Subject: Underwater robot for storm tunnels

We are an integrator working for a city drainage authority. Its tunnels are round pipes of 3 to 5 m and flat-floored box culverts. Divers now inspect them and break up the silt. We want a tracked underwater robot that does both. Water keeps running through the tunnels and may carry off whatever is loosened.

The robot works down to 50 m, in fresh or brackish water full of grit, with its electronics to IP68. It should crawl at 0.2 m/s or more, pull 1.47 kN and manage a steady slope of 20 degrees. The operator needs pictures of what lies ahead and, when the water is too murky for those, the shape of the wall all round. Our crew will set the robot for each tunnel on deck, with hand tools.

It is lowered level through a hatch of 1.7 by 1.45 m, then drives through an opening 1.0 m high. Anything that hangs underneath counts towards that height. The hoist on site takes 300 kg, and the crew uses four 1 t round slings.

Our surface cabinet gives 310 V DC at up to 4.5 kW, with Ethernet in the same tether. The tether holds 4.9 kN and ends in a cable grip with a shackle. If the robot dies in a tunnel, we must be able to drag it out by that tether.

We expect to take about 20 a year. This is a premium product: staying dry and coming back matter more to us than price. You are a stainless fabrication and machining shop, so please plan on hand welding, one robot at a time, and on no new moulds.

---

**What the tunnel asks**

1. **Load cases.** My mass budget is 245 kg, but the pieces add up to about 272 kg, still to be weighed. I size with 272 × 9.81 = 2.67 kN.
   - The slope needs 2.67 × sin 20° = 0.91 kN, so the 1.47 kN pull governs the drives.
   - A stone can put one side's weight, 1.33 kN, on one wheel.
   - Water at 50 m presses with 5 bar from outside.
   - Each lifting point is sized for 2.4 kN, 3.2 times the front ones' static share.

**Standing in a round pipe and on a flat floor**

2. **Belts tilted 15°.** The middle of each belt runs 580 mm from the centre plane. There the wall leans asin(580/1500) = 23° in a 3 m pipe and 13° in a 5 m pipe. Level belts would stand on their edges by those angles; tilted ones are 8° and 2° off. An adjustable tilt would put a joint in the path of both weight and drive. The price is paid in culverts, where the belts stand on the inner ends of their lugs, 1,029 mm apart. Wear and grip there must be tested; the lugs may need bevelling to the floor.

3. **A cutting head that slides.** In a 3 m pipe the invert lies 107 mm below the lugs. A fixed head that clears a flat floor by 5 mm would hang 112 mm above it. The head therefore slides 105 mm on two legs and hangs on two M12 depth nuts. Raising the nuts 33, 51 or 86 mm suits pipes of 5, 4 or 3 m and leaves about 25 mm for joints and stones. The head is free to rise on a flat floor. A powered slide would add sealed drives for a setting made once per tunnel.

**Moving the silt**

4. **Blades and propellers, no hose.** A suction hose of 100 mm bore holds 390 litres in 50 m, and the robot would have to drag it. The tunnel's own flow can do the carrying. Fourteen blades of 3 mm 301 spring steel, at most 70 mm apart, slice the bed; both edges are ground, so they cut either way. Two front propellers blow the bed apart. Two rear ones suck it up, and printed hoods and spouts throw it aft under the stern.

5. **Grit size.** Screens with 4 mm slots close both mouths of each duct, and the blade tips clear the duct by 5 mm. A grain that passes a screen also passes the tips.

**Keeping 5 bar out**

6. **The hull floods.** A sealed shell would need thick flats. The roof is 144 mm wide at its narrowest, and in 1.5 mm sheet it would see 0.5 × 0.5 MPa × (144/1.5)² = 2,300 MPa. So shell and frame flood, and the electronics lie in one 219 × 5 tube. Its collapse pressure is 2E/(1−ν²) × (5/219)³, about 50 bar. Its 14 mm caps bend at 1.24 × 0.5 × (108/14)² = 37 MPa, some 110 at the socket holes, against 316's 205.

7. **Wheels full of oil.** Each wheel hub is filled to the brim, so depth finds no air to squeeze. The seals run on hardened 420 sleeves behind grit shields.

**Track drive and running gear**

8. **Motor on the tilted axis.** Each drive lies in line with its sprocket, so no angled gear is needed. The rated pull takes 735 N × 0.0805 m = 59 N m a side. The 100:1 reducer gives 110 N m rated and 220 peak. The 2.4 N m motor could give 240, so the controller's current limit holds the output to 200.
   - At 200 N m the sprocket sees up to 3.5 kN from both runs of the belt, 82.5 mm outside the outer bearing. The 35 mm shaft bends at 3,500 × 82.5 / 4,209 = 69 MPa.
   - That 6207 bearing carries 9.8 kN, against about 15 kN static.
   - The sprocket key bears at 11.4 kN / (3 × 30 mm) = 127 MPa.

9. **Rigid wheel arms.** At 0.25 m/s springs would only add pivots for grit. With the stone load on one wheel, the 15 mm axle bends at 1,334 × 29.5 / 331 = 119 MPa.

10. **Belt tension.** A screw slide sets the idler. Ten disc springs hold it with 1.1 kN and give 23 − 10 × 1.5 = 8 mm when a stone gets in. In reverse at peak torque the idler is pushed back with about 4.4 kN; the springs then close and the stack bears solid.

11. **Propeller drive.** Each propeller needs about 1.7 N m at 2,000 rpm for 123 N of thrust. The 700 W, 3,000 rpm motor gives 2.2 N m, so it drives directly.

**Lifting, recovery and the blade head's legs**

12. **Frame.** A welded 316 frame, mostly 40 × 40 × 2 tube between 5 mm side walls, takes the main loads; the shell carries itself, the sonar, the cameras and the lamps.
   - Hook bar, 20 mm: 2,400 × 98 / 4 / 785 = 75 MPa.
   - Tether eye, 6 mm plate: 4,900 / (2 × 10 × 6) = 41 MPa. A tie shares its pull between the last two beams.
   - Head leg, 50 × 30 × 2, fully down with the rated pull on the outermost toe: 1,470 × 292 / 4,064 = 106 MPa.

**Seeing and wiring**

13. **Bought units.** A ring-scanning sonar reads the wall in murky water. Two cameras look ahead and astern, and two lamps light the view ahead. The belts, motors, reducers, seals, bearings and connectors are bought too.

14. **Leads.** All twelve sockets sit in the housing's rear cap. Three thread sizes keep 310 V motors, 24 V devices and the supply apart. Most leads run through grommets or clips, clear of belts and ducts. The tether's pull goes into the eye, never into its socket.

**Making, at 20 a year**

- Shell, walls, track plates, screens: 316 sheet, laser-cut and bent where needed. No tooling; facets stay flat and meet in straight folds or welds.
- Frame, arms, idler guides: 316 tube, sawn and drilled or milled, then TIG-welded.
- Wheel hubs: turned, with their seats finished after welding, which would pull them out of line.
- Shafts, caps, bearing housings: turned 316.
- Wheels: turned acetal.
- Hoods, spouts, propellers, lamp bays, leg bushes: printed PA12, since moulds are ruled out.

**Assembly and service**

1. Weld and paint the hull and the shell.
2. Build and leak-test the drives; fit them from below, inside the hull, then the sprockets.
3. Bolt on each track unit with two M12 bolts. Work the endless belt on from the side with the idler drawn back, then fit the outer wheels.
4. Fit propeller units, screens and hoods.
5. Wire and try the electronics on the rear cap, slide the tube over, vacuum-test, and clamp the housing in.
6. Fit the spouts, then the blade head.
7. Plug in the shell's leads while it hangs 400 mm up; close it with four M6 screws.

In service, three screws free a screen, and the propeller comes out after it.

**Check against the brief**

- Hatch: met, 1,501 × 1,300 mm over sonar, tether eye and belts.
- Height: met, 773 mm standing and 873 mm with the head fully down.
- Hoist, 300 kg: about 272 kg estimated, to be weighed. My own budget is missed by 11%. The other 28 kg must carry slings, tether and trapped silt, or the frame must get lighter.
- Slings: met with two extensions, one hook bar for each sling. Four equal slings would tilt the robot, as the rear bars lie 168 mm lower than the front ones, and about 635 mm from the hoist's plumb line against 500 mm. A front sling of 2 m reaches √(2,000² − 500²) = 1,936 mm up, so a rear one must be √((1,936 + 168)² + 635²) = 2,198 mm long. The robot therefore needs two 1 t extensions, each 200 mm long, which go between the hoist's hook and the rear slings. They aren't in the model yet. That length rests on an estimated centre of gravity, so a first lift must confirm it.
- Speed: met, π × 161 mm × 30 rpm = 0.25 m/s.
- Pull: the drives have it. The grip needed is 1.47 / 2.67 = 0.55 in air and more under water, to be tested; if it falls short, the lugs must be redrawn.
- Slope: drive torque is enough for a steady 20°; grip to be tested. Driving from the flat onto such a slope is missed. The stern touches when backing onto more than about 10°, and the toes, 5 mm clear, touch at the foot of any ramp ahead. When the front road wheels meet a 20° slope, the toes are 490 mm past its foot and must lift to 490 × tan 20° = 178 mm, but the posts and the cross tube already stop the head, so the whole nose must be redrawn. The stern and the first keel, both about 43 mm up, must sit above 87 mm, as the keel is 240 mm past the foot; how all this fits under the 1.0 m opening is still to be worked out. How sharp are the changes of grade in your tunnels?
- 50 m and IP68: strength met by calculation, sealing to be tested.
- Supply: met at work, about 1.8 kW at the shafts. All motors at full rating would take 4.3 kW before losses, so the main board holds the propellers to 2,000 rpm. At their rated 2.2 N m they then take 4 × 0.46 = 1.8 kW; with the track motors' 1.5 kW that makes 3.3 kW, and leaves 1.2 kW for losses and the 24 V devices.
- Recovery: locked belts skid at about 0.8 × 2.67 = 2.1 kN, or 2.0 + 0.91 = 2.9 kN up a 20° slope, under the tether's 4.9. Buried in silt, to be tested.
- Pictures ahead and wall shape: units fitted, image to be tested. The sonar's guard, 28 mm below the lens and 185 mm ahead, hides the floor for 711 × 185 / 28 = 4,700 mm; the camera must go higher.
- Breaking up silt: not shown yet. Only its own weight holds the head down; if it rides up in trials, it needs a lock.
- Running water: drag not worked out. How fast does it flow?
- Brackish water: missed, as the 420 sleeves would pit. They must become ceramic-coated 316.
- Setting on deck: met, two nuts and their locknuts reached from the side.
- No new moulds: met for the pieces we make, not yet for the bought belts. They have a horn pitch of their own, 56.2 mm, so whether their supplier needs a new mould is still to be settled. If so, the sprocket and the track units must be redrawn for a stock belt, and speed and pull worked out again.
- Price: not costed.

Other weak spots: one toe should bear the rated pull, but by estimate the weakest blade yields near 1.5 kN, and dry belts can push 2.1, so the blades must be thicker. The sonar stands 20 mm proud of its guard and needs a bar ahead of it. No lamp faces aft; the rear camera needs one.

**Still open before release**

The model that follows has neither the nose, keel and stern that ramps need nor a stock belt. It can't be released until the ramps and the question of the belts' mould are settled, and the sleeves, the blades, the front camera, the sonar's bar and the rear lamp are changed as said above.

design.py (build123d, millimetres) builds the pieces and their assembly, and ends with product, the parts list, where each made piece names the folder of its shop programs. Its other words: bodies: what moves as one, the first standing still; joins: how the copies of a body hold; joints: a tree, each at 0 in the pose drawn; stops: copies that meet at the end of a range; couples: gears, screws, belts and cables; rolls: how it runs on the floor; cables: drawn only; order: each copy with the way it comes from, and how far; show: about six seconds of the product at work; along: threaded on before the wire is fixed; digs: goes into the ground; yearly: how many are made in a year; spec: the ratings, loads, sizes and flows of such a product; drives: what moves each axis. Part 1 of 4:

FILE: design.py
"""Tracked underwater inspection and desilting robot. z up, the nose toward -y, +x the robot's left."""
import functools
from collections import namedtuple
from math import atan2, acos, cos, degrees, hypot, radians, sin, tan

from build123d import *


# ---------------------------------------------------------------- the two tilted halves
# Each half has its own axes: u outward along the axles, v upward in the plane of the belt.
tilt = 15                       # the belts sit square on the wall of a pipe of 3 to 5 m
sides = (1, -1)                 # left, right

# ---------------------------------------------------------------- track units; (y, v) from the road wheels' axles
track_u = 565
belt_w, belt_t, lug_h, lug_half, lug_pitch = 150, 5, 11, 68, 70
horn_h, horn_u = 14, (24, 43.5)
road_d, roller_d, idler_d, sprocket_d = 138, 78, 172, 156
track_v = road_d / 2 + belt_t + lug_h - (track_u - lug_half) * tan(radians(tilt))
road_pitch = 159
road_at = [(-152 + k * road_pitch, 0) for k in range(5)]
roller_at = [(-256, 46), (-14, 238), (299, 228)]        # the leading wheel, then the two top rollers
idler_at, sprocket_at = (-358, 193), (598, 165)
mount_at = [(-124, 185), (316, 173)]
frame_half, plate_t, cover_t = 43, 3, 2
frame_in = frame_half - plate_t
frame_top = [(-213, 241), (456, 207)]
frame_tail = [(451, 168), (458, 128), (402, 97)]
tooth_v, notch_v, ledge_v = 97, 122, 167
notch_y = (-155, -120, -53, -38)                        # from the wheel that the arm carries
arm_w, arm_over = 50, 27
arm_length, arm_angle, front_arm_angle = 210, 40, 50
# What each kind of wheel runs on: its bearing and pressure seal as (bore, outside, width), the outside of the inner ring, the hub's bore,
# the axle's middle and the radius at its shoulders
Hub = namedtuple("Hub", "bearing seal ring bore middle corner")
road_hub = Hub((15, 32, 9), (20, 35, 7), 20.4, 28, 19, 0.3)         # 6002
roller_hub = Hub((15, 28, 7), (20, 30, 7), 19.2, 24, 17, 0.3)       # 6902: slim, so that the belt's horns pass 7 over it
idler_hub = Hub((20, 42, 12), (25, 47, 7), 27, 38, 25, 0.5)         # 6004: it bears both runs of the belt at the drive's peak
hub_d, roller_hub_d, arm_hole = 42, 36, 42.2
axle_fit, hub_fit, end_play = 0.005, 0.015, 0.3         # k5 in the rings that turn, H7 round those that stand
bearing_end, seal_u, wheel_u, wheel_w, nut_u, axle_end = 34, 35.5, 45, 28, 65, 84
axle_thread, oil_thread, spanner_flats, spanner_u = 10, 8, 7, 75    # a spanner on the flats at either end holds the axle against its locknuts
# The wheels' sleeves: the shield, the wheel's bore, and the two flats by which the wheel turns its axle
Sleeve = namedtuple("Sleeve", "shield seat flats")
road_sleeve, idler_sleeve = Sleeve(38, 18, 14), Sleeve(50, 23, 16)
shield_t, sleeve_step_u, flats_u, flats_play, flats_root, flats_relief = 1.5, 55, 57, 0.2, 0.5, 3
axle_cord, axle_groove_depth, axle_groove_w, axle_groove_u = 1.5, 1.2, 2, 49
# Wheels: diameter, rim, floor of the dish, run of its wall, hub, and the circle and size of six holes.
dish_run = 10 * tan(radians(30))
road_wheel_shape, roller_shape, idler_shape = (road_d, 5, 63, dish_run, 30, (78, 27)), (roller_d, 5, 63, dish_run, 28), (idler_d, 7, 55, 0, 34, (98, 26))
spacer_d, spigot_d, spigot_length, spigot_play, bolt_seat_u, bolt_hole = 30, 20, 12, 0.8, 23, 13.5
slide_h, slide_nose, slide_tail, slide_travel = 64, 30, 56, 30      # drawn back, the idler gives 52 of slack to lift the belt over the sprocket
tongue_h, tongue_tail, tongue_r, guide_play = 54, 27, 7, 0.6
guide_h, guide_t, guide_r, guide_floor_v, guide_y = 100, 3, 5, 138, -372
guide_window, notch_r = (58, 232), 6                    # length and top of the spanner's way to the tension nut
rod_d, rod_depth, rod_length = 16, 20, 150              # the tensioner's rod, bush and nut
bush_d, bush_length, bush_proud, nut_h = 28, 68, 3, 19.6
bush_tube = (60, 40)
# Ten disc springs behind the nut hold the idler with 1.1 kN
recoil_disc, recoil_count, recoil_length, recoil_washer = (16.3, 34, 1.5), 10, 23, (17, 50, 3)
recoil_free, keeper_play = 25.5, 1.5                    # the springs' free length, and the room then left between nut and keeper
nut_y = frame_top[0][0] - bush_proud - recoil_length - 2 * recoil_washer[2]

# ---------------------------------------------------------------- hull; (u, v) from the middle of the floor
tube, tube_t, tube_r = 40, 2, 3
wall_u, wall_t, wall_foot, wall_top, wall_y = 467, 5, 38, 376, (-407, 690)
post_u = wall_u - wall_t - tube / 2
rib_y = (-387, mount_at[0][0], mount_at[1][0], 695)
keel_v, strut_v, post_top, beam_z = 62, 160, 254, 346
beam_top = beam_z + tube / 2
drive_v = track_v + sprocket_at[1]
vent_d, vent_v, vent_pitch, sill_vent_at = 5, 238, 134, (-16, 417)
vent_at = [(-233 + k * vent_pitch, vent_v) for k in range(7)]
strap_y, strap_w, strap_t = 669, 18, 3
flange_x, flange_end = 343, 555                         # the shell's sills stand on the walls' flanges
nose_x, nose_post_y, nose_post_w, nose_foot_z = 386, -597, 60, 236
nose_rail_z, nose_rail_h, nose_cross_z = 327, 25, 260
brace_x, brace_w = 325, 25
skirt_t, skirt_z = 2, (232, 450)
skirt_plan = [(231, -715), (nose_x + tube / 2, -683), (nose_x + tube / 2, -620)]
stern_y = rib_y[3] + tube / 2
stern_corners = [(390, 376), (442, 160), (0, 43)]
pocket_w = 100
front_pocket, rear_pocket = (268, -342), (325, rib_y[3] - tube / 2 - pocket_w / 2)
front_pocket_top, rear_pocket_top, rear_pocket_foot = 584, 416, 326
front_pocket_slope, rear_pocket_slope = 18, -26
hook_d, hook_length, hook_drop = 20, 104, 62
gusset_t, gusset_lap, gusset_lip = 3, 50, 10
tether_t, eye_y, eye_d, eye_r, eye_half = 6, 738, 16, 18, 28        # the tether's eye and socket in the stern
tether_z, tether_thread, bracket_size, frame_earth_x = 280, 24, (90, 50), -32
lamp_clip_at, track_clip_x, clip_arm, clip_t = (150, -430), 40, 12, 1.2             # P-clips on rivet nuts
rivet_d, rivet_head, rivet_length = 6, 0.8, 11

# ---------------------------------------------------------------- shell: corners of its inner surface, left half
skin = 1.5
deck_z, roof_z, rim_z = 455, 755.5, 423
deck_under = deck_z - skin
deck_plan = [(231, -719), (428, -686), (444.5, -669), (444.5, -407)]
nose_foot, roof_front, roof_rear = Vector(210, -672, deck_z), Vector(72, -485, roof_z), Vector(111, 133, roof_z)
ridge_y, ridge_z = 186, 736
peak, brow = Vector(307, -79, 679), Vector(331, -440, 558)
cheek_front, cheek_rear = Vector(383, brow.Y, deck_z), Vector(389, 559, deck_z)
sill_top_x, sill_foot_x, sill_foot_z = 407, 395, wall_top + skin
tail_y = stern_y + skirt_t
shoulder_fold_y = -300
front_opening, rear_opening = ((229, 315), (-388, -296)), ((277, 373), (576, 664))
collar_t, collar_w = 4, 5                               # the rim under each opening
tab_t, tab_w, tab_drop, tab_foot, tab_screw, tab_in = 3, 22, 22, 30, 19, 14     # a tab in each opening holds the shell
shell_lug_t, shell_lug_w = 6, 20
stud_y, stud_d, stud_h = (-196, -86, 24), 22, 16
stud_foot, roof_vent_circle, guard_vent = (10, 2.5), 16, (8, 672)       # each stud roofs four vents, by which the shell floods to its top in some ten seconds
cap_at, cap_d, cap_top_d, cap_h = (295, -507), 120, 100, 22
lamp_x, lamp_z, lamp_d, lamp_length, lamp_screws = 283, 524, 60, 36, 36
bay_back, bay_wall, bay_screw_y, bay_screw_x = -398, 2.5, -418, (250, 345)
field_depth, field_corners = 2, [(216, 555), (252, 482), (366, 482), (329, 555)]        # the sunk field round each lamp, as (x, z)
lamp_bracket_t, lamp_bracket_w, lamp_bracket_screws = 2, 20, 80
lamp_back = brow.Y + field_depth + lamp_length
lamp_way_y, lamp_way_d = -422, 20                       # passes the lamp's plug
sonar_z, sonar_d, sonar_y = 546, 76, (-680, -450)
guard_y, guard_half, guard_z, guard_flat, guard_wall = -725, 84, (472, 644, 683), 43, 4
guard_screw_x, guard_screw_z, guard_throat, guard_mouth = 74, (500, 615), 50, 2
clamp_y, clamp_w, clamp_t, clamp_screws, clamp_cap_h = (-545, -480), 120, 25, 98, 54
camera_size, lens_pitch, hood_wall, camera_screw_depth, camera_screws = (106, 60, 28), 38, 6, 50, 60
front_eye, rear_eye = (-540, 711), (677, 432)           # (y, z) of the middle aperture
hood_screw_x, front_hood_screw_z, rear_hood_screw_y = 67, 703, 612

# ---------------------------------------------------------------- blade head
blade_count, blade_first, blade_pitch = 7, 35, 58.5
blade_y, blade_w, blade_t = -657, 84, 3                 # so thick that one toe bears the rated pull of 1.47 kN and springs back
blade_bend, first_blade_bend, blade_lap = 48, 16, 20
blade_bevel, blade_land = 20, 0.3
blade_low, pipe_r = 5, 1500                             # the toes stand 5 over a flat floor, on the curve of the smallest pipe
carrier_half, carrier_w, carrier_t, carrier_z = 410, 94, 8, 199
block_w, blade_screws, block_screws, carrier_tube_h = 15, 42, 64, 25
# The head hangs on two depth nuts and is free to rise. In a pipe the belts stand up the wall; the nuts are then run up their rods
# by 33 (5 m), 51 (4 m) or 86 (3 m), which leaves 25 under the middle toes for joints and stones
head_drop, depth_at, depth_rod, depth_pitch, depth_way = 105, (320, -605), (12, 230), 1.75, 16
depth_nut, lock_nut_h, stop_nut_h = (24, 15.6, 48, 27.6), 6, 14.4       # the depth nut's collar and its height, its knurl and its whole height
leg_size, leg_top = (50, 30), 420                       # each leg runs in a bush at its post's foot and carries a shoe at its top
leg_play, bush_flange, bush_sleeve, bush_tab, bush_screw_z = 0.6, 4, 30, 4, 252
shoe_h, shoe_plug, shoe_wall, shoe_screw_z = 25, 20, 8, 410
leg_holes = ((219, 6), (shoe_screw_z, 3.2))             # height and size of its drain, and of the hole for the shoe's screw
bumper_half, bumper_z, bumper_h, hanger_w, hanger_top = 402, 132, 60, 30, 231

# ---------------------------------------------------------------- track drives, along u from the inside of the wall
drive_flange_d, drive_flange_t, drive_circle, drive_nose_d, drive_nose = 152, 12, 136, 90, 58
drive_spigot, shaft_d = 26, 35
drive_flat, can_rod_turn = 69, 22.5                     # the flat keeps the flange 8 from the rear post and its weld
drive_bearing, drive_bearing_z, drive_seat = (35, 72, 17), (12, -34), 72.015        # 6207, a sliding fit in H7
shaft_seat, relief_d = 35.01, 58
# Outward from the bearings: a shoulder, the lip seal, the oil room, a land, and the face seal, whose 29 lie in a greased shroud that laps the sprocket's hub
lip_seal, lip_seal_z, lip_shoulder_d = (35, 47, 7), 33, 39
oil_room_d, oil_room_z, oil_plug_angles = 70, (40, 49), (135, 225)      # 26 ml, filled to four fifths; the lower plug shows water before the lip seal meets it
seal_land_d, face_seat, face_seat_z, face_head = 48, (36, 52, 10), 52, (48, 19)
shroud_d, shroud_gap, shroud_end = 76, 0.5, 90
reducer_z = -drive_flange_t - drive_spigot
reducer_length, reducer_circle, motor_length, motor_circle = 118, 102, 138, 90
motor_z = reducer_z - reducer_length
can_d, can_bore, can_seat, can_length, can_cap_t = 127, 119, 122, 322, 10       # the seat cleans up in any tube to ISO 1127 D3/T3
can_end = -drive_flange_t - can_length
vent_thread, can_vent_x = 10, -34                       # each sealed room is tested under vacuum through its vent plug
cord, groove_depth, groove_w, groove_at, seat_play = 3.5, 2.75, 4.8, (8, 17), 0.1
seat_length, lead_in = 28, (1.2, 3.3)                   # 20 degrees, to a mouth 0.9 wider than the O-rings
probe_size, probe_v = (24, 10, 3), -44                  # a leak probe lies at the lowest point of each can
sprocket_z = track_u - wall_u + wall_t                  # the middle of the belt
sprocket_t, sprocket_hub_d, sprocket_hub = 16, 64, (-22, 22)
pin_count, pin_d, pin_length, pin_circle, pin_phase = 9, 14, 84, 136, 30
hub_cap_t, hub_circle, scallop_r, scallop_depth = 6, 50, 24, 5
sprocket_key, reducer_key = (10, 8, 40), (8, 7, 45)     # DIN 6885 A
sprocket_key_seat, reducer_key_seat, hub_key_seat, pin_hole = 5, 4, 3.3, 13.97
sprocket_key_z, reducer_key_z, stub_d, stub_end = 103, -61, 30, -88

# ---------------------------------------------------------------- propeller units
duct_u, duct_y, duct_d, duct_t, duct_length = 220, (-4, 196), 168, 2, 105
tray_v, tray_t, tray_u = strut_v + tube / 2, 5, (104, 342)
spider_v, spider_t, spider_r = tray_v + tray_t, 3, 104
screen_slot, screen_bar, screen_rib, tip_gap = 4, 2, 3, 5       # what passes the slots also passes between the blades' tips and the duct
screen_slots, screen_t, spider_rings = 25, 3, 8         # so thick that its bars bear the tumbler, which breaks the slots' edges
duct_flange_d, duct_flange_t, screen_circle, screen_ear = 180, 4, 188, 14
thruster_d, thruster_length, thruster_circle = 62, 95, 42
sleeve_d, sleeve_t, sleeve_length = 67, 2, 55
propeller_pitch, propeller_z, propeller_hub_d, propeller_hub = 80, -18, 30, 36      # 123 N each at about 2,000 rpm and 1.7 N m
propeller_sections = ((9, 28, 8), (16, 32, 7.5), (25, 38, 7), (38, 46, 6), (56, 52, 5), (78, 40, 4))       # radius, chord, thickness
propeller_edge = 2
# The hood over each rear duct, and its spout: half width, wall, heights of the eaves and the flat top over the tray, half width of that top
hood_half, hood_t, hood_eave, hood_top, hood_flat = 97, 2.5, 66, 79, 48
hood_ears, hood_ear_t = [(s * x, y) for s in sides for x, y in ((80, -70), (106, 50))], 5
spout_screw_at, hood_lug_t = (104, 30), 4
spout_run, spout_bend_r, spout_angle, spout_length = 45, 5, 55, 115     # over the strut, then down and aft under the motor can

# ---------------------------------------------------------------- electronics housing
pod_z, pod_d, pod_bore, pod_seat, pod_length = 490, 219, 209, 213, 416        # the seat cleans up in any tube to ISO 1127 D3/T3
pod_flange, pod_step_d, pod_spigot, ring_t = 10, 170, 24, 4
pod_y = rib_y[1] - 40 + pod_length / 2
pod_rod, saddle_bolt_x, crush_d, crush_t = 88, 132, 12, 1.5
saddle_top, saddle_way_d = 628, 12
side_way_x, side_way_z, top_way_x, top_way_z = 126, (424, 400), (20, 60), 614       # grommets: front and rear propeller; sonar or camera, and lamp
pod_dowel, pod_dowel_r = (5, 10), 103
port_circle, socket_nose, plug_end = 136, 22, 42
port_thread, signal_thread, supply_thread = 16, 12, 20  # 310 V motors, 24 V devices and the supply: no plug fits a socket of another kind
# All sockets are in the rear cap, which carries the chassis; by their thread, with each one's angle from the robot's left
ports = {port_thread: {"left track": 15, "right track": 165, "left front": 345, "right front": 195, "left rear": 315, "right rear": 225},
         signal_thread: {"left lamp": 45, "right lamp": 135, "sonar": 75, "front camera": 105, "rear camera": 255},
         supply_thread: {"supply": 285}}
ring_y = (pod_y - pod_length / 2 - pod_flange - ring_t, pod_y + pod_length / 2 + pod_flange)
chassis_t, chassis_half, chassis_front, chassis_screws, chassis_screw_z = 4, 99, -180, 44, 17
chassis_flange, chassis_lean, pad_size, chassis_earth_at = 35, 14, (26, 300), (-34, 178)
board_size, board_holes, board_y, board_lift = (140, 90, 1.6), (130, 80), -50, 8
# Bought modules: width, length, height, and its places on the chassis as (x, y, 1 on top or -1 under it)
modules = {"Track controller": (66, 110, 38, [(42, 85, 1), (-42, 85, 1)]),
           "Propeller controller": (38, 70, 22, [(58, -110, -1), (-58, -110, -1), (58, 95, -1), (-58, 95, -1)]),
           "Converter": (100, 58, 16, [(0, -8, -1)]),
           "Fuse block": (44, 76, 30, [(0, 95, -1)]),
           "Network switch": (56, 40, 18, [(0, -145, 1)])}
ear_t, way_d, lug_t = 2.5, 20, 1
chassis_ways = [(66, 13), (-66, 13), (22, -108), (-22, -108), (0, 162)]
board_plugs = {"supply": (-22, -30), "link": (0, -30), "sonar": (22, -30), "left lamp": (50, -30), "right lamp": (-50, -30),
               "left track": (24, 32), "right track": (-24, 32), "left propellers": (50, 32), "right propellers": (-50, 32)}

LOW = (Align.CENTER, Align.CENTER, Align.MIN)
HIGH = (Align.CENTER, Align.CENTER, Align.MAX)
X, Y, Z = Vector(1, 0, 0), Vector(0, 1, 0), Vector(0, 0, 1)


# ================================================================ places
def flip(p):
    return Vector(-p.X, p.Y, p.Z)


def outward(s):
    return Vector(s * cos(radians(tilt)), 0, sin(radians(tilt)))


def upward(s):
    return Vector(-s * sin(radians(tilt)), 0, cos(radians(tilt)))


def spot(s, u, y, v):
    return outward(s) * u + Y * y + upward(s) * v


def on_track(s, y, v, u=0):
    return spot(s, track_u + u, y, track_v + v)


def track_place(s, y=0, v=0, u=0):
    """x across the belt, y along it, z along v."""
    return Location(on_track(s, y, v, u), (0, -s * tilt, 0))


def axle_place(s, y, v, u=0):
    """z outward along the axle, x toward the rear."""
    return Plane(on_track(s, y, v, u), Y, outward(s)).location


def drive_place(s, z=0):
    return axle_place(s, *sprocket_at, z - sprocket_z)


def duct_place(s, y, v):
    return Plane(spot(s, duct_u, y, v), outward(s), upward(s)).location


def polar(d, count, start=0):
    return [(d / 2 * cos(radians(start + k * 360 / count)), d / 2 * sin(radians(start + k * 360 / count))) for k in range(count)]


def through(a, b, c, toward):
    """The plane of three corners, its normal on the side of toward."""
    n = (b - a).cross(c - a).normalized()
    return Plane(a, (b - a).normalized(), n if n.dot(toward) > 0 else -n)


def on_plane(plane, x=None, y=None, z=None):
    """The point of a plane that has the two given coordinates."""
    free = X if x is None else Y if y is None else Z
    p = Vector(x or 0, y or 0, z or 0)
    return p + free * ((plane.origin - p).dot(plane.z_dir) / free.dot(plane.z_dir))


def both_sides(plane, t):
    """Places of a flat plate on the left, and of the same plate turned over on the right."""
    return [plane.location, Plane(flip(plane.origin + plane.z_dir * t), flip(plane.x_dir), -flip(plane.z_dir)).location]


flank_plane = through(nose_foot, roof_front, roof_rear, X)
nose_plane = through(flip(nose_foot), nose_foot, roof_front, -Y)
ridge = on_plane(flank_plane, y=ridge_y, z=ridge_z)
quarter_plane = through(ridge, peak, cheek_rear, X)
shoulder_plane = through(flip(brow), brow, peak, Z)
back_plane = through(flip(cheek_rear), cheek_rear, ridge, Z)
tail_plane = through(flip(cheek_rear), cheek_rear, Vector(0, tail_y, sill_foot_z), Z)
shoulder_seam = [on_plane(flank_plane.offset(skin), y=y, z=on_plane(shoulder_plane, 0, y).Z) for y in (brow.Y, shoulder_fold_y)]


# ================================================================ features that many pieces share
def fold(facets, t, toward, r=None, radii=None):
    """Bent sheet. facets: the corners of each flat, on one face of the sheet; each shares an edge with an earlier one.
    The thickness lies on the side of toward, seen from the first. radii: inside radii other than r, by facet."""
    facets = [[Vector(p) for p in f] for f in facets]
    normals, bends = [through(*facets[0][:3], Vector(toward)).z_dir], []
    rims = [list(zip(f, f[1:] + f[:1])) for f in facets]
    for j in range(1, len(facets)):
        i, p, along = next((i, p, (q - p).normalized()) for i in range(j) for p, q in rims[i] for edge in rims[j]
                           if all((e - p).cross((q - p).normalized()).length < 1e-4 for e in edge))
        inward = [sum(facets[k], Vector()) / len(facets[k]) - p for k in (i, j)]
        a, b = ((w - along * w.dot(along)).normalized() for w in inward)
        angle = atan2(b.dot(normals[i]), -b.dot(a))
        normals.append(normals[i] * cos(angle) + a * sin(angle))
        radius = (radii or {}).get(j, r or t) + t * (angle > 0)
        bends.append((i, j, p, along, a, b, angle, radius, radius * tan(abs(angle) / 2)))
    flats = [Solid.extrude(Face(Wire.make_polygon(f)), n * t) for f, n in zip(facets, normals)]
    for i, j, p, along, a, b, angle, radius, back in bends:
        for k, way in ((i, a), (j, b)):
            flats[k] = flats[k].split(Plane(p + way * back, z_dir=way)).solid()
    zones = []
    for i, j, p, along, a, b, angle, radius, back in bends:
        spans = [[(Vector(v) - p).dot(along) for v in flats[k].vertices() if (Vector(v) - p).dot(way) < back + 1e-4] for k, way in ((i, a), (j, b))]
        start, end = (p + a * back + along * d for d in (max(map(min, spans)), min(map(max, spans))))
        n = normals[i] if angle > 0 else -normals[i]
        section = Face(Wire.make_polygon([start, end, end + normals[i] * t, start + normals[i] * t]))
        zones.append(Solid.revolve(section, degrees(abs(angle)), Axis(start + n * radius, n.cross(a))))
    return flats[0].fuse(*zones, *flats[1:]).clean()


def strip(path, across):
    """The facets of a strip that runs along path and reaches across to either side."""
    path = [Vector(p) for p in path]
    return [[p - across, p + across, q + across, q - across] for p, q in zip(path, path[1:])]


def turned(profile):
    """A turned body from its (diameter, z) corners."""
    with BuildPart() as body:
        with BuildSketch(Plane.XZ):
            Polygon(*[(d / 2, z) for d, z in profile], align=None)
        revolve(axis=Axis.Z)
    return body.part


def ring(bore, outside, width):
    return turned([(bore, 0), (outside, 0), (outside, width), (bore, width)])


def hole(at, way, d, depth, point=False):
    """What a drill takes out, from at along way."""
    tip = [(0, depth + 0.3 * d)] if point else [(0, depth)]
    return Plane(at, z_dir=way).location * turned([(0, 0), (d, 0), (d, depth), *tip])


def tapped(at, way, d, thread, core, drilled):
    """A blind tapped hole: the thread, then the tap drill's hole and its point."""
    return Plane(at, z_dir=way).location * turned([(0, 0), (d, 0), (d, thread), (core, thread), (core, drilled), (0, drilled + 0.3 * core)])


def countersunk(at, way, d, clear, depth):
    """A clearance hole with the cone of an ISO 10642 head."""
    mouth = 2.24 * d
    return Plane(at, z_dir=way).location * turned([(0, 0), (mouth, 0), (clear, (mouth - clear) / 2), (clear, depth), (0, depth)])


def box_tube(w, h, start, end, mitres=(0, 0), wall=tube_t, r=tube_r):
    """Box section along x, w along y and h along z; a mitre leans that end about y."""
    with BuildPart() as body:
        with BuildSketch(Plane.YZ.offset(start - h)):
            RectangleRounded(w, h, r)
            RectangleRounded(w - 2 * wall, h - 2 * wall, r - wall, mode=Mode.SUBTRACT)
        extrude(amount=end - start + 2 * h)
        for x, angle, way in ((start, mitres[0], 1), (end, mitres[1], -1)):
            split(bisect_by=Plane((x, 0, 0), z_dir=(way, 0, -way * tan(radians(angle)))))
    return body.part


def flat_plate(plane, corners, t):
    """A flat facet, drawn in its own plane."""
    with BuildPart() as body:
        with BuildSketch():
            Polygon(*[tuple(plane.to_local_coords(p))[:2] for p in corners], align=None)
        extrude(amount=t, dir=Z)
    return body.part


def window(plane, corners):
    """What the laser takes out of a facet; corners lie in its plane."""
    return Solid.extrude(Face(Wire.make_polygon([p - plane.z_dir for p in corners])), plane.z_dir * (skin + 2))


def opening(plane, xs, ys):
    return window(plane, [on_plane(plane, x, y) for x, y in ((xs[0], ys[0]), (xs[1], ys[0]), (xs[1], ys[1]), (xs[0], ys[1]))])


def key_seat(key, z):
    """A closed keyway in a shaft along z, or its key: it stands on the plane x = 0."""
    with BuildPart() as body:
        with BuildSketch(Plane((0, 0, z), Z, X)):
            SlotOverall(key[2], key[0])
        extrude(amount=key[1])
    return body.part


def sealed_spigot(seat, root, way):
    """Corners of a spigot with two O-ring grooves, from its root toward its tip."""
    d, floor = seat - seat_play, seat - 2 * groove_depth
    corners = [(d, root)]
    for z in groove_at:
        corners += [(d, root + way * (z - groove_w / 2)), (floor, root + way * (z - groove_w / 2)), (floor, root + way * (z + groove_w / 2)), (d, root + way * (z + groove_w / 2))]
    return corners


def pressure_tube(d, bore, seat, length):
    """A tube with a seal seat and a lead-in at each end."""
    half = [(d, 0), (seat + 2 * lead_in[0], 0), (seat, lead_in[1]), (seat, seat_length), (bore, seat_length + (seat - bore) / 2)]
    return turned(half + [(w, length - z) for w, z in half[::-1]])


# ================================================================ hull
def make_side_wall_left():
    u = wall_u
    knee = (wall_top - u * sin(radians(tilt))) / cos(radians(tilt))
    top_x = spot(1, u, 0, knee).X
    with BuildPart() as wall:
        add(fold([[spot(1, u, wall_y[0], wall_foot), spot(1, u, wall_y[1], wall_foot), spot(1, u, wall_y[1], knee), spot(1, u, wall_y[0], knee)],
                  [(top_x, wall_y[0], wall_top), (top_x, flange_end, wall_top), (flange_x, flange_end, wall_top), (flange_x, wall_y[0], wall_top)]], wall_t, -X, r=6))
        with BuildSketch(Plane(spot(1, u, 0, 0), Y, outward(1))):
            with Locations((sprocket_at[0], drive_v)):
                Circle(drive_nose_d / 2 + 0.2)
                with Locations(*polar(drive_circle, 4, 45)):
                    Circle(4.5)
            with Locations(*[(y, track_v + v) for y, v in mount_at]):
                Circle(spigot_d / 2 + 0.15)
            with Locations(*vent_at):
                Circle(vent_d / 2)
        extrude(amount=-wall_t, mode=Mode.SUBTRACT)
    return wall.part


def make_side_wall_right():
    return mirror(make_side_wall_left(), Plane.YZ)


def make_wall_strap():
    with BuildPart() as strap:
        with BuildSketch():
            Rectangle(strap_w, post_top - wall_foot, align=(Align.CENTER, Align.MIN))
        extrude(amount=strap_t)
    return strap.part


def rib_member(v):
    with BuildPart() as member:
        add(box_tube(tube, tube, v * tan(radians(tilt)), post_u - tube / 2, (tilt, 0)))
        add(hole((post_u / 2, 0, -tube / 2), Z, 6, tube_t), mode=Mode.SUBTRACT)  # floods and drains the tube
    return member.part


def make_keel():
    return rib_member(keel_v)


def make_strut():
    return rib_member(strut_v)


def make_post():
    return box_tube(tube, tube, keel_v - tube / 2, post_top)


beam_half = (post_u - tube / 2 - beam_z * sin(radians(tilt))) / cos(radians(tilt))


def make_beam():
    with BuildPart() as beam:
        add(box_tube(tube, tube, -beam_half, beam_half, (tilt, -tilt)))
        add([hole((s * saddle_bolt_x, 0, tube / 2), -Z, crush_d + 0.2, tube) for s in sides], mode=Mode.SUBTRACT)
        add([hole((s * (track_clip_x + clip_arm), tube / 2, 0), -Y, rivet_d, tube_t) for s in sides], mode=Mode.SUBTRACT)  # take rivet nuts, or flood the tube
    return beam.part


def make_crush_tube():
    """Lets a bolt be tightened through a beam"""
    return ring(crush_d - 2 * crush_t, crush_d, tube)


standoff_length = track_u - frame_half - wall_u


def make_track_standoff():
    """Carries a track unit on the wall."""
    tip = standoff_length + spigot_length - 1
    with BuildPart() as standoff:
        add(turned([(0, -2.5), (spigot_d - 1, -2.5), (spigot_d, -2), (spigot_d, 0), (45, 0), (45, 16), (34, 22), (34, standoff_length - 1), (32, standoff_length),
                    (spigot_d - spigot_play, standoff_length), (spigot_d - spigot_play, tip - 1), (spigot_d - 3, tip), (0, tip)]))
        add(tapped((0, 0, tip), -Z, 12, 30, 10.2, 36), mode=Mode.SUBTRACT)
    return standoff.part


def make_nose_post():
    """A leg of the blade head slides in it."""
    with BuildPart() as post:
        add(box_tube(nose_post_w, tube, nose_foot_z, deck_under))
        add(hole((bush_screw_z, nose_post_w / 2, 0), -Y, 5, tube_t), mode=Mode.SUBTRACT)  # holds the bush
    return post.part


def make_nose_stub():
    return box_tube(tube, tube, nose_rail_z, deck_under)


nose_gap = (nose_post_y + nose_post_w / 2, wall_y[0] - tube)
nose_panel_z = (nose_rail_z + nose_rail_h, deck_under - nose_rail_h)


def make_nose_rail():
    with BuildPart() as rail:
        add(box_tube(tube, nose_rail_h, *nose_gap))
        add(hole((sum(nose_gap) / 2, 0, -nose_rail_h / 2), Z, 6, tube_t), mode=Mode.SUBTRACT)  # drain
    return rail.part


def make_nose_panel():
    with BuildPart() as panel:
        with BuildSketch():
            Rectangle(nose_gap[1] - nose_gap[0], nose_panel_z[1] - nose_panel_z[0])
        extrude(amount=skirt_t)
    return panel.part


def make_nose_cross_tube():
    with BuildPart() as cross:
        add(box_tube(tube, tube, tube / 2 - nose_x, nose_x - tube / 2))
        add(hole((0, 0, -tube / 2), Z, 6, tube_t), mode=Mode.SUBTRACT)  # drain
        add([hole((s * depth_at[0], depth_at[1] - nose_post_y, tube / 2), -Z, depth_way, tube) for s in sides], mode=Mode.SUBTRACT)  # for the depth rods
    return cross.part


brace_foot = Vector(0, rib_y[0] - tube / 2, (keel_v + brace_x * sin(radians(tilt))) / cos(radians(tilt)))
brace_run = Vector(0, nose_post_y + tube / 2, nose_cross_z) - brace_foot
brace_angle = degrees(atan2(brace_run.Z, -brace_run.Y))


def make_nose_brace():
    """Takes the blades' drag from the cross tube down to the first keel"""
    with BuildPart() as brace:
        add(box_tube(brace_w, brace_w, 0, brace_run.length, (brace_angle, brace_angle)))
        add(hole((brace_w, 0, -brace_w / 2), Z, 6, tube_t), mode=Mode.SUBTRACT)  # drain
    return brace.part


def make_skirt():
    plan = [(-x, y) for x, y in skirt_plan[::-1]] + skirt_plan
    facets = strip([(x, y, sum(skirt_z) / 2) for x, y in plan], Z * (skirt_z[1] - skirt_z[0]) / 2)
    with BuildPart() as skirt:
        add(fold([facets[k] for k in (2, 1, 3, 0, 4)], skirt_t, -Y))
    return skirt.part


def make_stern_plate():
    top, low, tip = (Vector(x, stern_y, z) for x, z in stern_corners)
    lip = [top, low, low - Y * 36, top - Y * 36]
    with BuildPart() as plate:
        add(fold([[top, low, tip, flip(low), flip(top)], lip, [flip(p) for p in lip]], skirt_t, Y))
        side = through(*lip[:3], X)
        mouth = on_plane(side, y=rib_y[3], z=spot(1, wall_u, 0, vent_v).Z)
        add([hole(p, n, vent_d, skirt_t) for p, n in ((mouth, side.z_dir), (flip(mouth), flip(side.z_dir)))], mode=Mode.SUBTRACT)
        with BuildSketch(Plane.XZ.offset(-stern_y)):        # for the tether's eye and socket
            with Locations((0, beam_z - eye_half - 0.3)):
                Rectangle(tether_t + 0.6, top.Z, align=(Align.CENTER, Align.MIN))
            with Locations((0, tether_z)):
                Circle(tether_thread / 2 + 0.5)
        extrude(amount=-skirt_t, mode=Mode.SUBTRACT)
    return plate.part


def lifting_tube(height, slope):
    """Along x, which stands upright; its mouth follows the shell, and the hook bar crosses it."""
    with BuildPart() as pocket:
        add(box_tube(pocket_w, pocket_w, 0, height, (0, slope), r=4))
        add(hole((height - hook_drop, -pocket_w / 2, 0), Y, hook_d + 0.2, pocket_w), mode=Mode.SUBTRACT)
    return pocket.part


def make_front_lifting_tube():
    return lifting_tube(front_pocket_top - beam_top, front_pocket_slope)


def make_rear_lifting_tube():
    return lifting_tube(rear_pocket_top - rear_pocket_foot, rear_pocket_slope)


def make_lifting_gusset():
    """Drawn as (y, z)."""
    front, rear = (front_pocket[1] + way * (pocket_w / 2 - 8) for way in (-1, 1))
    back, under = rib_y[0] + tube / 2, beam_top - tube
    with BuildPart() as gusset:
        with BuildSketch():
            Polygon((front, beam_top), (back, beam_top), (back, under), (front - gusset_lip, under), (front - gusset_lip, under - gusset_lip), (back + 2 * gusset_lip, under - gusset_lip),
                    (rear, beam_top), (rear, beam_top + gusset_lap), (front, beam_top + gusset_lap), align=None)
        extrude(amount=gusset_t)
    return gusset.part


def make_hook_bar():
    """Takes a 1 t round sling; the robot hangs level when the rear slings are 200 longer than the front ones."""
    with BuildPart() as bar:
        Cylinder(hook_d / 2, hook_length)
    return bar.part


def make_shell_lug():
    """About its screw, x toward the lifting tube's wall."""
    with BuildPart() as lug:
        with BuildSketch():
            with Locations((tab_in, 0)):
                Rectangle(tab_in + shell_lug_w / 2, shell_lug_w, align=(Align.MAX, Align.CENTER))
            Circle(3, mode=Mode.SUBTRACT)
        extrude(amount=shell_lug_t)
    return lug.part


def make_tether_eye():
    """Drawn as (y, z), forked over the last beam. The tether's cable grip is shackled here, and its slack tail loops down to the socket"""
    with BuildPart() as eye:
        with BuildSketch():
            with Locations((stern_y + skirt_t + 3, beam_z)):
                Rectangle(tube, 2 * eye_half, align=(Align.MAX, Align.CENTER))
            Polygon((stern_y + skirt_t + 3, beam_z - eye_half), (eye_y, beam_z - eye_r), (eye_y, beam_z + eye_r), (stern_y + skirt_t + 3, beam_z + eye_half), align=None)
            with Locations((eye_y, beam_z)):
                Circle(eye_r)
                Circle(eye_d / 2, mode=Mode.SUBTRACT)
            with Locations((rib_y[3], beam_z)):
                Rectangle(tube, tube, mode=Mode.SUBTRACT)
        extrude(amount=tether_t)
    return eye.part


tie_y = (rib_y[2] + tube / 2, rib_y[3] - tube / 2)


def make_tether_tie():
    """Shares the tether's pull between the last two beams"""
    with BuildPart() as tie:
        add(box_tube(tube, tube, *tie_y))
        add(hole((sum(tie_y) / 2, 0, -tube / 2), Z, 6, tube_t), mode=Mode.SUBTRACT)  # drain
    return tie.part


def make_tether_bracket():
    """Backs the stern plate at the socket, and takes the frame's earth screw"""
    with BuildPart() as bracket:
        with BuildSketch():
            RectangleRounded(*bracket_size, 6)
            Circle(tether_thread / 2 + 0.25, mode=Mode.SUBTRACT)
            with Locations((frame_earth_x, 0)):
                Circle(2, mode=Mode.SUBTRACT)
        extrude(amount=tether_t)
    return bracket.part


# ================================================================ track unit
def frame_top_v(y):
    (y0, v0), (y1, v1) = frame_top
    return v0 + (v1 - v0) * (y - y0) / (y1 - y0)


def make_track_plate():
    """Drawn as (y, v); the same plate stands on both sides of the arms."""
    notches = [(y + dy, v) for y, _ in road_at[1:4] for dy, v in zip(notch_y, (tooth_v, notch_v, notch_v, tooth_v))]
    last = road_at[4][0]
    (lead_y, lead_v), wing = roller_at[0], roller_hub_d / 2 + 5
    nose = [(frame_top[0][0], ledge_v), (-300, ledge_v), (-333, 110), (-307, 90), (lead_y - wing, lead_v + 7), (lead_y + wing, lead_v + 7), (-262, 92), (-246, 110), (-192, 110), (-182, tooth_v)]
    with BuildPart() as plate:
        with BuildSketch():
            with BuildLine():
                Polyline(frame_top[1], frame_top[0], *nose, *notches, (last + notch_y[0], tooth_v), (last + notch_y[1], 116), (390, 116), frame_tail[2], frame_tail[1])
                ThreePointArc(frame_tail[1], frame_tail[0], frame_top[1])
            make_face()
            with Locations(*roller_at):
                Circle(roller_hub_d / 2 + 0.1, mode=Mode.SUBTRACT)
            with Locations(*mount_at):
                Circle(spacer_d / 2 + 0.15, mode=Mode.SUBTRACT)
        extrude(amount=plate_t)
    return plate.part


def wheel_arm(length, mitre=0):
    with BuildPart() as arm:
        add(box_tube(2 * frame_in, arm_w, -arm_over, length, (0, mitre)))
        add(hole((0, -frame_in, 0), Y, arm_hole, 2 * frame_in), mode=Mode.SUBTRACT)
    return arm.part


def make_wheel_arm():
    return wheel_arm(arm_length)


front_arm_length, front_arm_mitre = guide_floor_v / sin(radians(front_arm_angle)), front_arm_angle - 90


def make_front_wheel_arm():
    """Its head is cut level, and carries the idler's guide."""
    return wheel_arm(front_arm_length, front_arm_mitre)


def frame_cover(path, toward, radii=None):
    return fold(strip([(0, y, v) for y, v in path], X * frame_in), cover_t, toward, radii=radii)


cover_ends = [[y + way * (roller_hub_d / 2 + 0.5) for way in (-1, 1)] for y, _ in roller_at[1:]]


def make_front_cover():
    y = frame_top[0][0]
    with BuildPart() as cover:
        add(frame_cover([(y, ledge_v), frame_top[0], (cover_ends[0][0], frame_top_v(cover_ends[0][0]))], Y))
        add(hole((0, y, idler_at[1]), Y, bush_d + 0.3, cover_t), mode=Mode.SUBTRACT)
    return cover.part


def make_middle_cover():
    with BuildPart() as cover:
        add(Solid.extrude(Face(Wire.make_polygon(strip([(0, y, frame_top_v(y)) for y in (cover_ends[0][1], cover_ends[1][0])], X * frame_in)[0])),
                          Vector(0, frame_top[1][1] - frame_top[0][1], frame_top[0][0] - frame_top[1][0]).normalized() * cover_t))
    return cover.part


def make_rear_cover():
    waist = (frame_tail[0][0] - 2, frame_tail[0][1])
    with BuildPart() as cover:
        add(frame_cover([(cover_ends[1][1], frame_top_v(cover_ends[1][1])), frame_top[1], waist, frame_tail[1], (frame_tail[2][0] + 6, frame_tail[2][1] + 3.5)], -Z))
    return cover.part


def make_notch_cover():
    with BuildPart() as cover:
        add(frame_cover([(notch_y[1] + 16, notch_v), (notch_y[2], notch_v), (notch_y[3], tooth_v), (0, tooth_v)], Z))
    return cover.part


def bearing_u(hub):
    return bearing_end - hub.bearing[2]


def hub_room(hub, stock=0):
    """Corners of one end of a hub's bore: the bearing's seat, then the seal's, each with a shoulder and a lead-in."""
    floor, seat, mouth = bearing_u(hub) - end_play / 2, hub.bearing[1] + hub_fit, hub.seal[1]
    return [(hub.bore, floor), (seat - stock, floor), (seat - stock, seal_u - 0.3 - stock / 2), (seat + 0.6, seal_u), (mouth - stock, seal_u), (mouth - stock, frame_half - 0.5 - stock / 2), (mouth + 1, frame_half)]


def turned_hub(hub, d, stock=0):
    half = [*hub_room(hub, stock), (d, frame_half)]
    return turned(half + [(w, -z) for w, z in half[::-1]])


def oiled_hub(hub, d):
    """Holds two bearings and two seals, in seats that are bored after welding. It is filled with oil to the brim, so that depth finds no air to squeeze"""
    with BuildPart() as body:
        add(turned_hub(hub, d))
        add(hole((0, 0, 0), X, oil_thread, d), mode=Mode.SUBTRACT)
    return body.part


def make_wheel_hub():
    return oiled_hub(road_hub, hub_d)


def make_roller_hub():
    return oiled_hub(roller_hub, roller_hub_d)


def axle_groove_d(hub):
    return hub.bearing[0] - 2 * axle_groove_depth


def turned_axle(hub, stock=0):
    seat, free, neck = hub.bearing[0] + axle_fit + stock, hub.bearing[0] - 0.03, sleeve_step_u - 1
    near, far = (axle_groove_u + way * axle_groove_w / 2 for way in (-1, 1))
    half = [(hub.middle, bearing_u(hub)), (seat, bearing_u(hub)), (seat, bearing_end), (free, bearing_end + 0.5),
            (free, near), (axle_groove_d(hub), near), (axle_groove_d(hub), far), (free, far), (free, neck - 1), (hub.bearing[0] - 2, neck),
            (axle_thread, neck), (axle_thread, axle_end - 1), (axle_thread - 2, axle_end), (0, axle_end)]
    return turned(half + [(w, -z) for w, z in half[::-1]])


def two_flats(across, start, end):
    """What the mill takes from both sides of a round along z, from start out past its end."""
    with BuildPart() as chips:
        with BuildSketch(Plane.XZ):
            with Locations((0, end)), GridLocations(across + 10, 0, 2, 1):
                RectangleRounded(10, 2 * abs(end - start), flats_root)
        extrude(amount=15, both=True)
    return chips.part


def axle(hub):
    """Ground under the bearings; an O-ring in each groove shuts the way under the sleeve."""
    with BuildPart() as body:
        add(turned_axle(hub))
        roots = body.edges().filter_by(GeomType.CIRCLE).filter_by(lambda e: abs(e.arc_center.Z) < bearing_u(hub) + 0.1 and e.radius < hub.middle / 2 - 0.1)
        fillet(roots, hub.corner)
        add([two_flats(spanner_flats, s * spanner_u, s * axle_end) for s in sides], mode=Mode.SUBTRACT)
    return body.part


def make_axle():
    return axle(road_hub)


def make_roller_axle():
    return axle(roller_hub)


def make_idler_axle():
    return axle(idler_hub)


def turned_sleeve(hub, sleeve, stock=0):
    back, shield, root = bearing_end, wheel_u - shield_t, 0.4 - stock / 2
    bore, track, seat = hub.bearing[0] - stock, hub.seal[0] + stock, sleeve.seat - 0.05 + stock
    return turned([(hub.bearing[0] + 1, back), (hub.seal[0] - 1, back), (track, back + 0.5 + stock / 2), (track, shield - root), (track + 2 * root, shield), (sleeve.shield, shield), (sleeve.shield, wheel_u),
                   (seat + 2 * root, wheel_u), (seat, wheel_u + root), (seat, nut_u - 0.5 - stock / 2), (sleeve.seat - 1.05, nut_u),
                   (axle_thread + 0.5, nut_u), (axle_thread + 0.5, sleeve_step_u), (bore - 2 * root, sleeve_step_u), (bore, sleeve_step_u - root), (bore, back + 0.5 + stock / 2)])


def wheel_sleeve(hub, sleeve):
    """Hardened and ground. The seal runs on it behind a shield that keeps the grit off, and it takes the nut's force to the bearing, past the acetal"""
    with BuildPart() as body:
        add(turned_sleeve(hub, sleeve))
        add(two_flats(sleeve.flats, flats_u, nut_u), mode=Mode.SUBTRACT)
    return body.part


def make_wheel_sleeve():
    return wheel_sleeve(road_hub, road_sleeve)


def make_idler_sleeve():
    return wheel_sleeve(idler_hub, idler_sleeve)


def flats_corners(sleeve):
    """Where a wheel's two flats meet its bore."""
    x = (sleeve.flats + flats_play) / 2
    y = (sleeve.seat ** 2 / 4 - x ** 2) ** 0.5
    return [(x, y), (-x, y), (-x, -y), (x, -y)]


def wheel(sleeve, d, rim, floor, slope, boss, holes=None):
    """A dished wheel; it slips onto its sleeve's flats, between the shield and the nut. The cutter runs out into each corner."""
    face, bore, step = wheel_u + wheel_w, sleeve.seat, flats_u + flats_root
    with BuildPart() as disc:
        add(turned([(bore + 1, wheel_u), (d - 2, wheel_u), (d, wheel_u + 1), (d, face - 1), (d - 2, face), (d - 2 * rim, face), (d - 2 * rim - 2 * slope, floor),
                    (boss, floor), (boss, nut_u), (0, nut_u), (0, step), (bore, step), (bore, wheel_u + 0.5)]))
        with BuildSketch(Plane.XY.offset(flats_u)):
            Circle(bore / 2)
            Rectangle(sleeve.flats + flats_play, 2 * bore, mode=Mode.INTERSECT)
            with Locations(*flats_corners(sleeve)):
                Circle(flats_relief / 2)
        extrude(amount=nut_u - flats_u, mode=Mode.SUBTRACT)
        if holes:
            add([hole((x, y, face), -Z, holes[1], wheel_w) for x, y in polar(holes[0], 6, 30)], mode=Mode.SUBTRACT)
    return disc.part


def make_road_wheel():
    return wheel(road_sleeve, *road_wheel_shape)


def make_roller():
    return wheel(road_sleeve, *roller_shape)


def make_idler():
    return wheel(idler_sleeve, *idler_shape)


def make_frame_spacer():
    with BuildPart() as spacer:
        add(turned([(spigot_d + 1, -frame_half), (spacer_d, -frame_half), (spacer_d, frame_half), (20, frame_half), (19, frame_half - 0.5), (19, bolt_seat_u), (bolt_hole, bolt_seat_u),
                    (bolt_hole, spigot_length - frame_half), (spigot_d, spigot_length - frame_half), (spigot_d, 0.5 - frame_half)]))
    return spacer.part


def make_bolt_cap():
    """Its stem is knurled."""
    return turned([(5, -6), (18, -6), (19.1, -5), (19.1, 0), (26, 0), (26, 4), (24, 5), (5, 5)])


def make_guide_bush():
    bore = rod_d + 1
    return turned([(bore + 1, 0), (bush_d, 0), (bush_d, bush_length), (bore + 1, bush_length), (bore, bush_length - 0.5), (bore, 0.5)])

def make_bush_carrier():
    """Takes the belt's pull from the guide bush into both track plates"""
    with BuildPart() as carrier:
        add(box_tube(*bush_tube, -frame_in, frame_in))
        add(hole((0, -bush_tube[0] / 2, 0), Y, bush_d + 0.2, bush_tube[0]), mode=Mode.SUBTRACT)
    return carrier.part


def make_nut_keeper():
    """Stands before the tension nut, clear of it while the springs press. Backed off against it, the nut draws the idler back"""
    wall, top = frame_top[0][0], idler_at[1] + 30
    face = nut_y - nut_h - (recoil_free - recoil_length) - keeper_play
    with BuildPart() as keeper:
        add(fold(strip([(0, face, idler_at[1] - 18), (0, face, top), (0, wall, top)], X * 18), plate_t, -Y, r=4))
        add(hole((0, face, idler_at[1]), -Y, rod_d + 1, plate_t), mode=Mode.SUBTRACT)
    return keeper.part


guide_v = guide_floor_v + guide_h / 2
slide_half = frame_in - guide_t - guide_play / 2
# The notches in both side walls of the guide: the y of the open and of the closed end, and the v of both edges
guide_notches = [(guide_y, idler_at[0] + tongue_tail + slide_travel, *(idler_at[1] + way * (tongue_h + guide_play) / 2 for way in (-1, 1))),
                 (frame_top[0][0], frame_top[0][0] - guide_window[0], ledge_v, guide_window[1])]


def make_idler_guide():
    """x along the track. Welded between the plates, it holds the slide on all four sides, so that the rod only pushes."""
    with BuildPart() as guide:
        add(box_tube(2 * frame_in, guide_h, guide_y, frame_top[0][0], wall=guide_t, r=guide_r))
        with BuildSketch(Plane.XZ):
            for mouth, end, low, high in guide_notches:
                with Locations((mouth, (low + high) / 2 - guide_v)):
                    RectangleRounded(2 * abs(end - mouth), high - low, notch_r)
        extrude(amount=frame_in, both=True, mode=Mode.SUBTRACT)
    return guide.part


def make_idler_slide():
    """z along the axle, x toward the rear. Its body runs between the guide's walls and its two tongues in their slots; its rod is screwed in and welded."""
    with BuildPart() as slide:
        with BuildSketch():
            with Locations(((slide_tail - slide_nose) / 2, 0)):
                Rectangle(slide_tail + slide_nose, slide_h)
        extrude(amount=slide_half, both=True)
        with BuildSketch() as tongue:
            with Locations(((tongue_tail - slide_nose) / 2, 0)):
                Rectangle(tongue_tail + slide_nose, tongue_h)
            fillet(tongue.vertices().group_by(Axis.X)[-1], tongue_r)
        extrude(amount=frame_half, both=True)
        half = [*hub_room(idler_hub), (0, frame_half)]
        add(turned(half + [(d, -z) for d, z in half[::-1]]), mode=Mode.SUBTRACT)
        add(tapped((slide_tail, 0, 0), -X, rod_d, rod_depth + 4, 14, rod_depth + 9), mode=Mode.SUBTRACT)
        add(hole((0, 0, 0), -X, oil_thread, slide_nose), mode=Mode.SUBTRACT)
    return slide.part


belt_wheels = [(*sprocket_at, sprocket_d), (*roller_at[2], roller_d), (*roller_at[1], roller_d), (*idler_at, idler_d), (*roller_at[0], roller_d), (*road_at[0], road_d), (*road_at[4], road_d)]


def belt_line(lift):
    """The belt's way round its wheels in the plane x = 0, lift above their rims; it starts where the belt meets the sprocket."""
    normals = []
    for (y0, v0, d0), (y1, v1, d1) in zip(belt_wheels, belt_wheels[1:] + belt_wheels[:1]):
        angle = atan2(v1 - v0, y1 - y0) - acos((d0 - d1) / 2 / hypot(y1 - y0, v1 - v0))
        normals.append(Vector(0, cos(angle), sin(angle)))
    rim = lambda k, n: Vector(0, *belt_wheels[k][:2]) + n.normalized() * (belt_wheels[k][2] / 2 + lift)
    edges = []
    for k, n in enumerate(normals):
        edges += [Edge.make_three_point_arc(rim(k, normals[k - 1]), rim(k, normals[k - 1] + n), rim(k, n)), Edge.make_line(rim(k, n), rim((k + 1) % len(normals), n))]
    return edges


def along_belt(lift, pitch, first):
    """Planes at even steps round the belt: x across it, z out of it."""
    edges = belt_line(lift)
    length = sum(e.length for e in edges)
    count, planes = round(length / pitch), []
    for k in range(count):
        run = (first + k * length / count) % length
        for edge in edges:
            if run <= edge.length:
                planes.append(Plane(edge @ (run / edge.length), X, (edge % (run / edge.length)).cross(X)))
                break
            run -= edge.length
    return planes


@functools.cache
def make_belt_left():
    """Corded rubber track: cross lugs with a middle pad outside and a stiff rod in each, two rows of drive horns inside.
    The horns have the sprocket's pitch on the line of the cords, so that all three pins in the wrap drive."""
    cords = belt_t / 2
    with BuildPart() as lug:
        with BuildSketch(Plane.XZ):
            Polygon((-lug_half, -2.5), (lug_half, -2.5), (lug_half - 18, lug_h), (-lug_half, lug_h), align=None)
        extrude(amount=6, both=True)
        with Locations((-6, 0, -2.5)):
            Box(36, 30, lug_h + 2.5, align=LOW)
    with BuildPart() as horn:
        with BuildSketch(Plane.YZ.offset(horn_u[0])):
            Polygon((-13, 1 - cords), (-6, -horn_h - cords), (6, -horn_h - cords), (13, 1 - cords), align=None)
        extrude(amount=horn_u[1] - horn_u[0])
        mirror(about=Plane.YZ)
    meets = belt_line(0)[0] @ 0 - Vector(0, *sprocket_at)
    first_horn = radians(pin_phase + 180 / pin_count) - atan2(meets.Z, meets.Y)
    with BuildPart() as belt:
        add(Solid.extrude(Face(Wire(belt_line(belt_t)), [Wire(belt_line(0))]).moved(Pos(X=-belt_w / 2)), X * belt_w))
        add([p.location * lug.part for p in along_belt(belt_t, lug_pitch, 22)])
        add([p.location * horn.part for p in along_belt(cords, radians(360 / pin_count) * (sprocket_d / 2 + cords), first_horn * (sprocket_d / 2 + cords))])
    return belt.part


def make_belt_right():
    return mirror(make_belt_left(), Plane.YZ)


# ================================================================ track drive; z outward, 0 at the inside of the wall
can_rods = polar(drive_circle, 4, can_rod_turn)


drive_floor, face_z = drive_bearing_z[0] + drive_bearing[2] + end_play, face_seat_z + face_seat[2]
oil_plug_z = sum(oil_room_z) / 2


def make_bearing_housing():
    """The shaft slides in with both its bearings, which keep their end play between the floor and the reducer's spigot.
    Both seals are pressed in from the wet side, so that depth only seats them harder."""
    seat, floor, shroud = drive_seat, drive_floor, sprocket_hub_d + 2 * shroud_gap
    seals = [(relief_d, floor), (relief_d, floor + 1), (lip_shoulder_d, floor + 1), (lip_shoulder_d, lip_seal_z), (lip_seal[1], lip_seal_z), (lip_seal[1], oil_room_z[0] - 0.5), (seal_land_d, oil_room_z[0]),
             (oil_room_d, oil_room_z[0]), (oil_room_d, oil_room_z[1]), (seal_land_d, oil_room_z[1]), (seal_land_d, face_seat_z), (face_seat[1], face_seat_z), (face_seat[1], face_z - 1.5), (face_seat[1] + 1.2, face_z),
             (shroud, face_z), (shroud, shroud_end - 0.5), (shroud + 1, shroud_end)]
    with BuildPart() as housing:
        add(turned([*seals, (shroud_d - 2, shroud_end), (shroud_d, shroud_end - 1), (shroud_d, drive_nose), (drive_nose_d - 4, drive_nose), (drive_nose_d, drive_nose - 2), (drive_nose_d, 0),
                    (drive_flange_d, 0), (drive_flange_d, -drive_flange_t), *sealed_spigot(can_seat, -drive_flange_t, -1), (can_seat - seat_play, reducer_z + 2), (can_seat - 2, reducer_z),
                    (81, reducer_z), (80, reducer_z + 0.5), (80, drive_bearing_z[1]), (seat + 1, drive_bearing_z[1]), (seat, drive_bearing_z[1] + 0.5), (seat, floor)]))
        add([hole((0, 0, oil_plug_z), X.rotate(Axis.Z, angle), oil_thread, drive_nose_d) for angle in oil_plug_angles], mode=Mode.SUBTRACT)
        add([hole((x, y, 0), -Z, 8, drive_flange_t) for x, y in polar(drive_circle, 4, 45)], mode=Mode.SUBTRACT)
        add([hole((x, y, 0), -Z, 6, drive_flange_t) for x, y in can_rods], mode=Mode.SUBTRACT)
        split(bisect_by=Plane((drive_flat, 0, 0), z_dir=-X))
        add([tapped((x, y, reducer_z), Z, 6, 14, 5, 18) for x, y in polar(reducer_circle, 4)], mode=Mode.SUBTRACT)
    return housing.part


shaft_end = sprocket_z + sprocket_hub[1]
shaft_collar = (drive_bearing_z[1] + drive_bearing[2], drive_bearing_z[0])


def make_bearing_spacer():
    """Between the outer rings, so that the first is not pushed home through its balls; 0.2 shorter than the shaft's collar."""
    return ring(64, drive_bearing[1] - 0.4, shaft_collar[1] - shaft_collar[0] - 0.2)
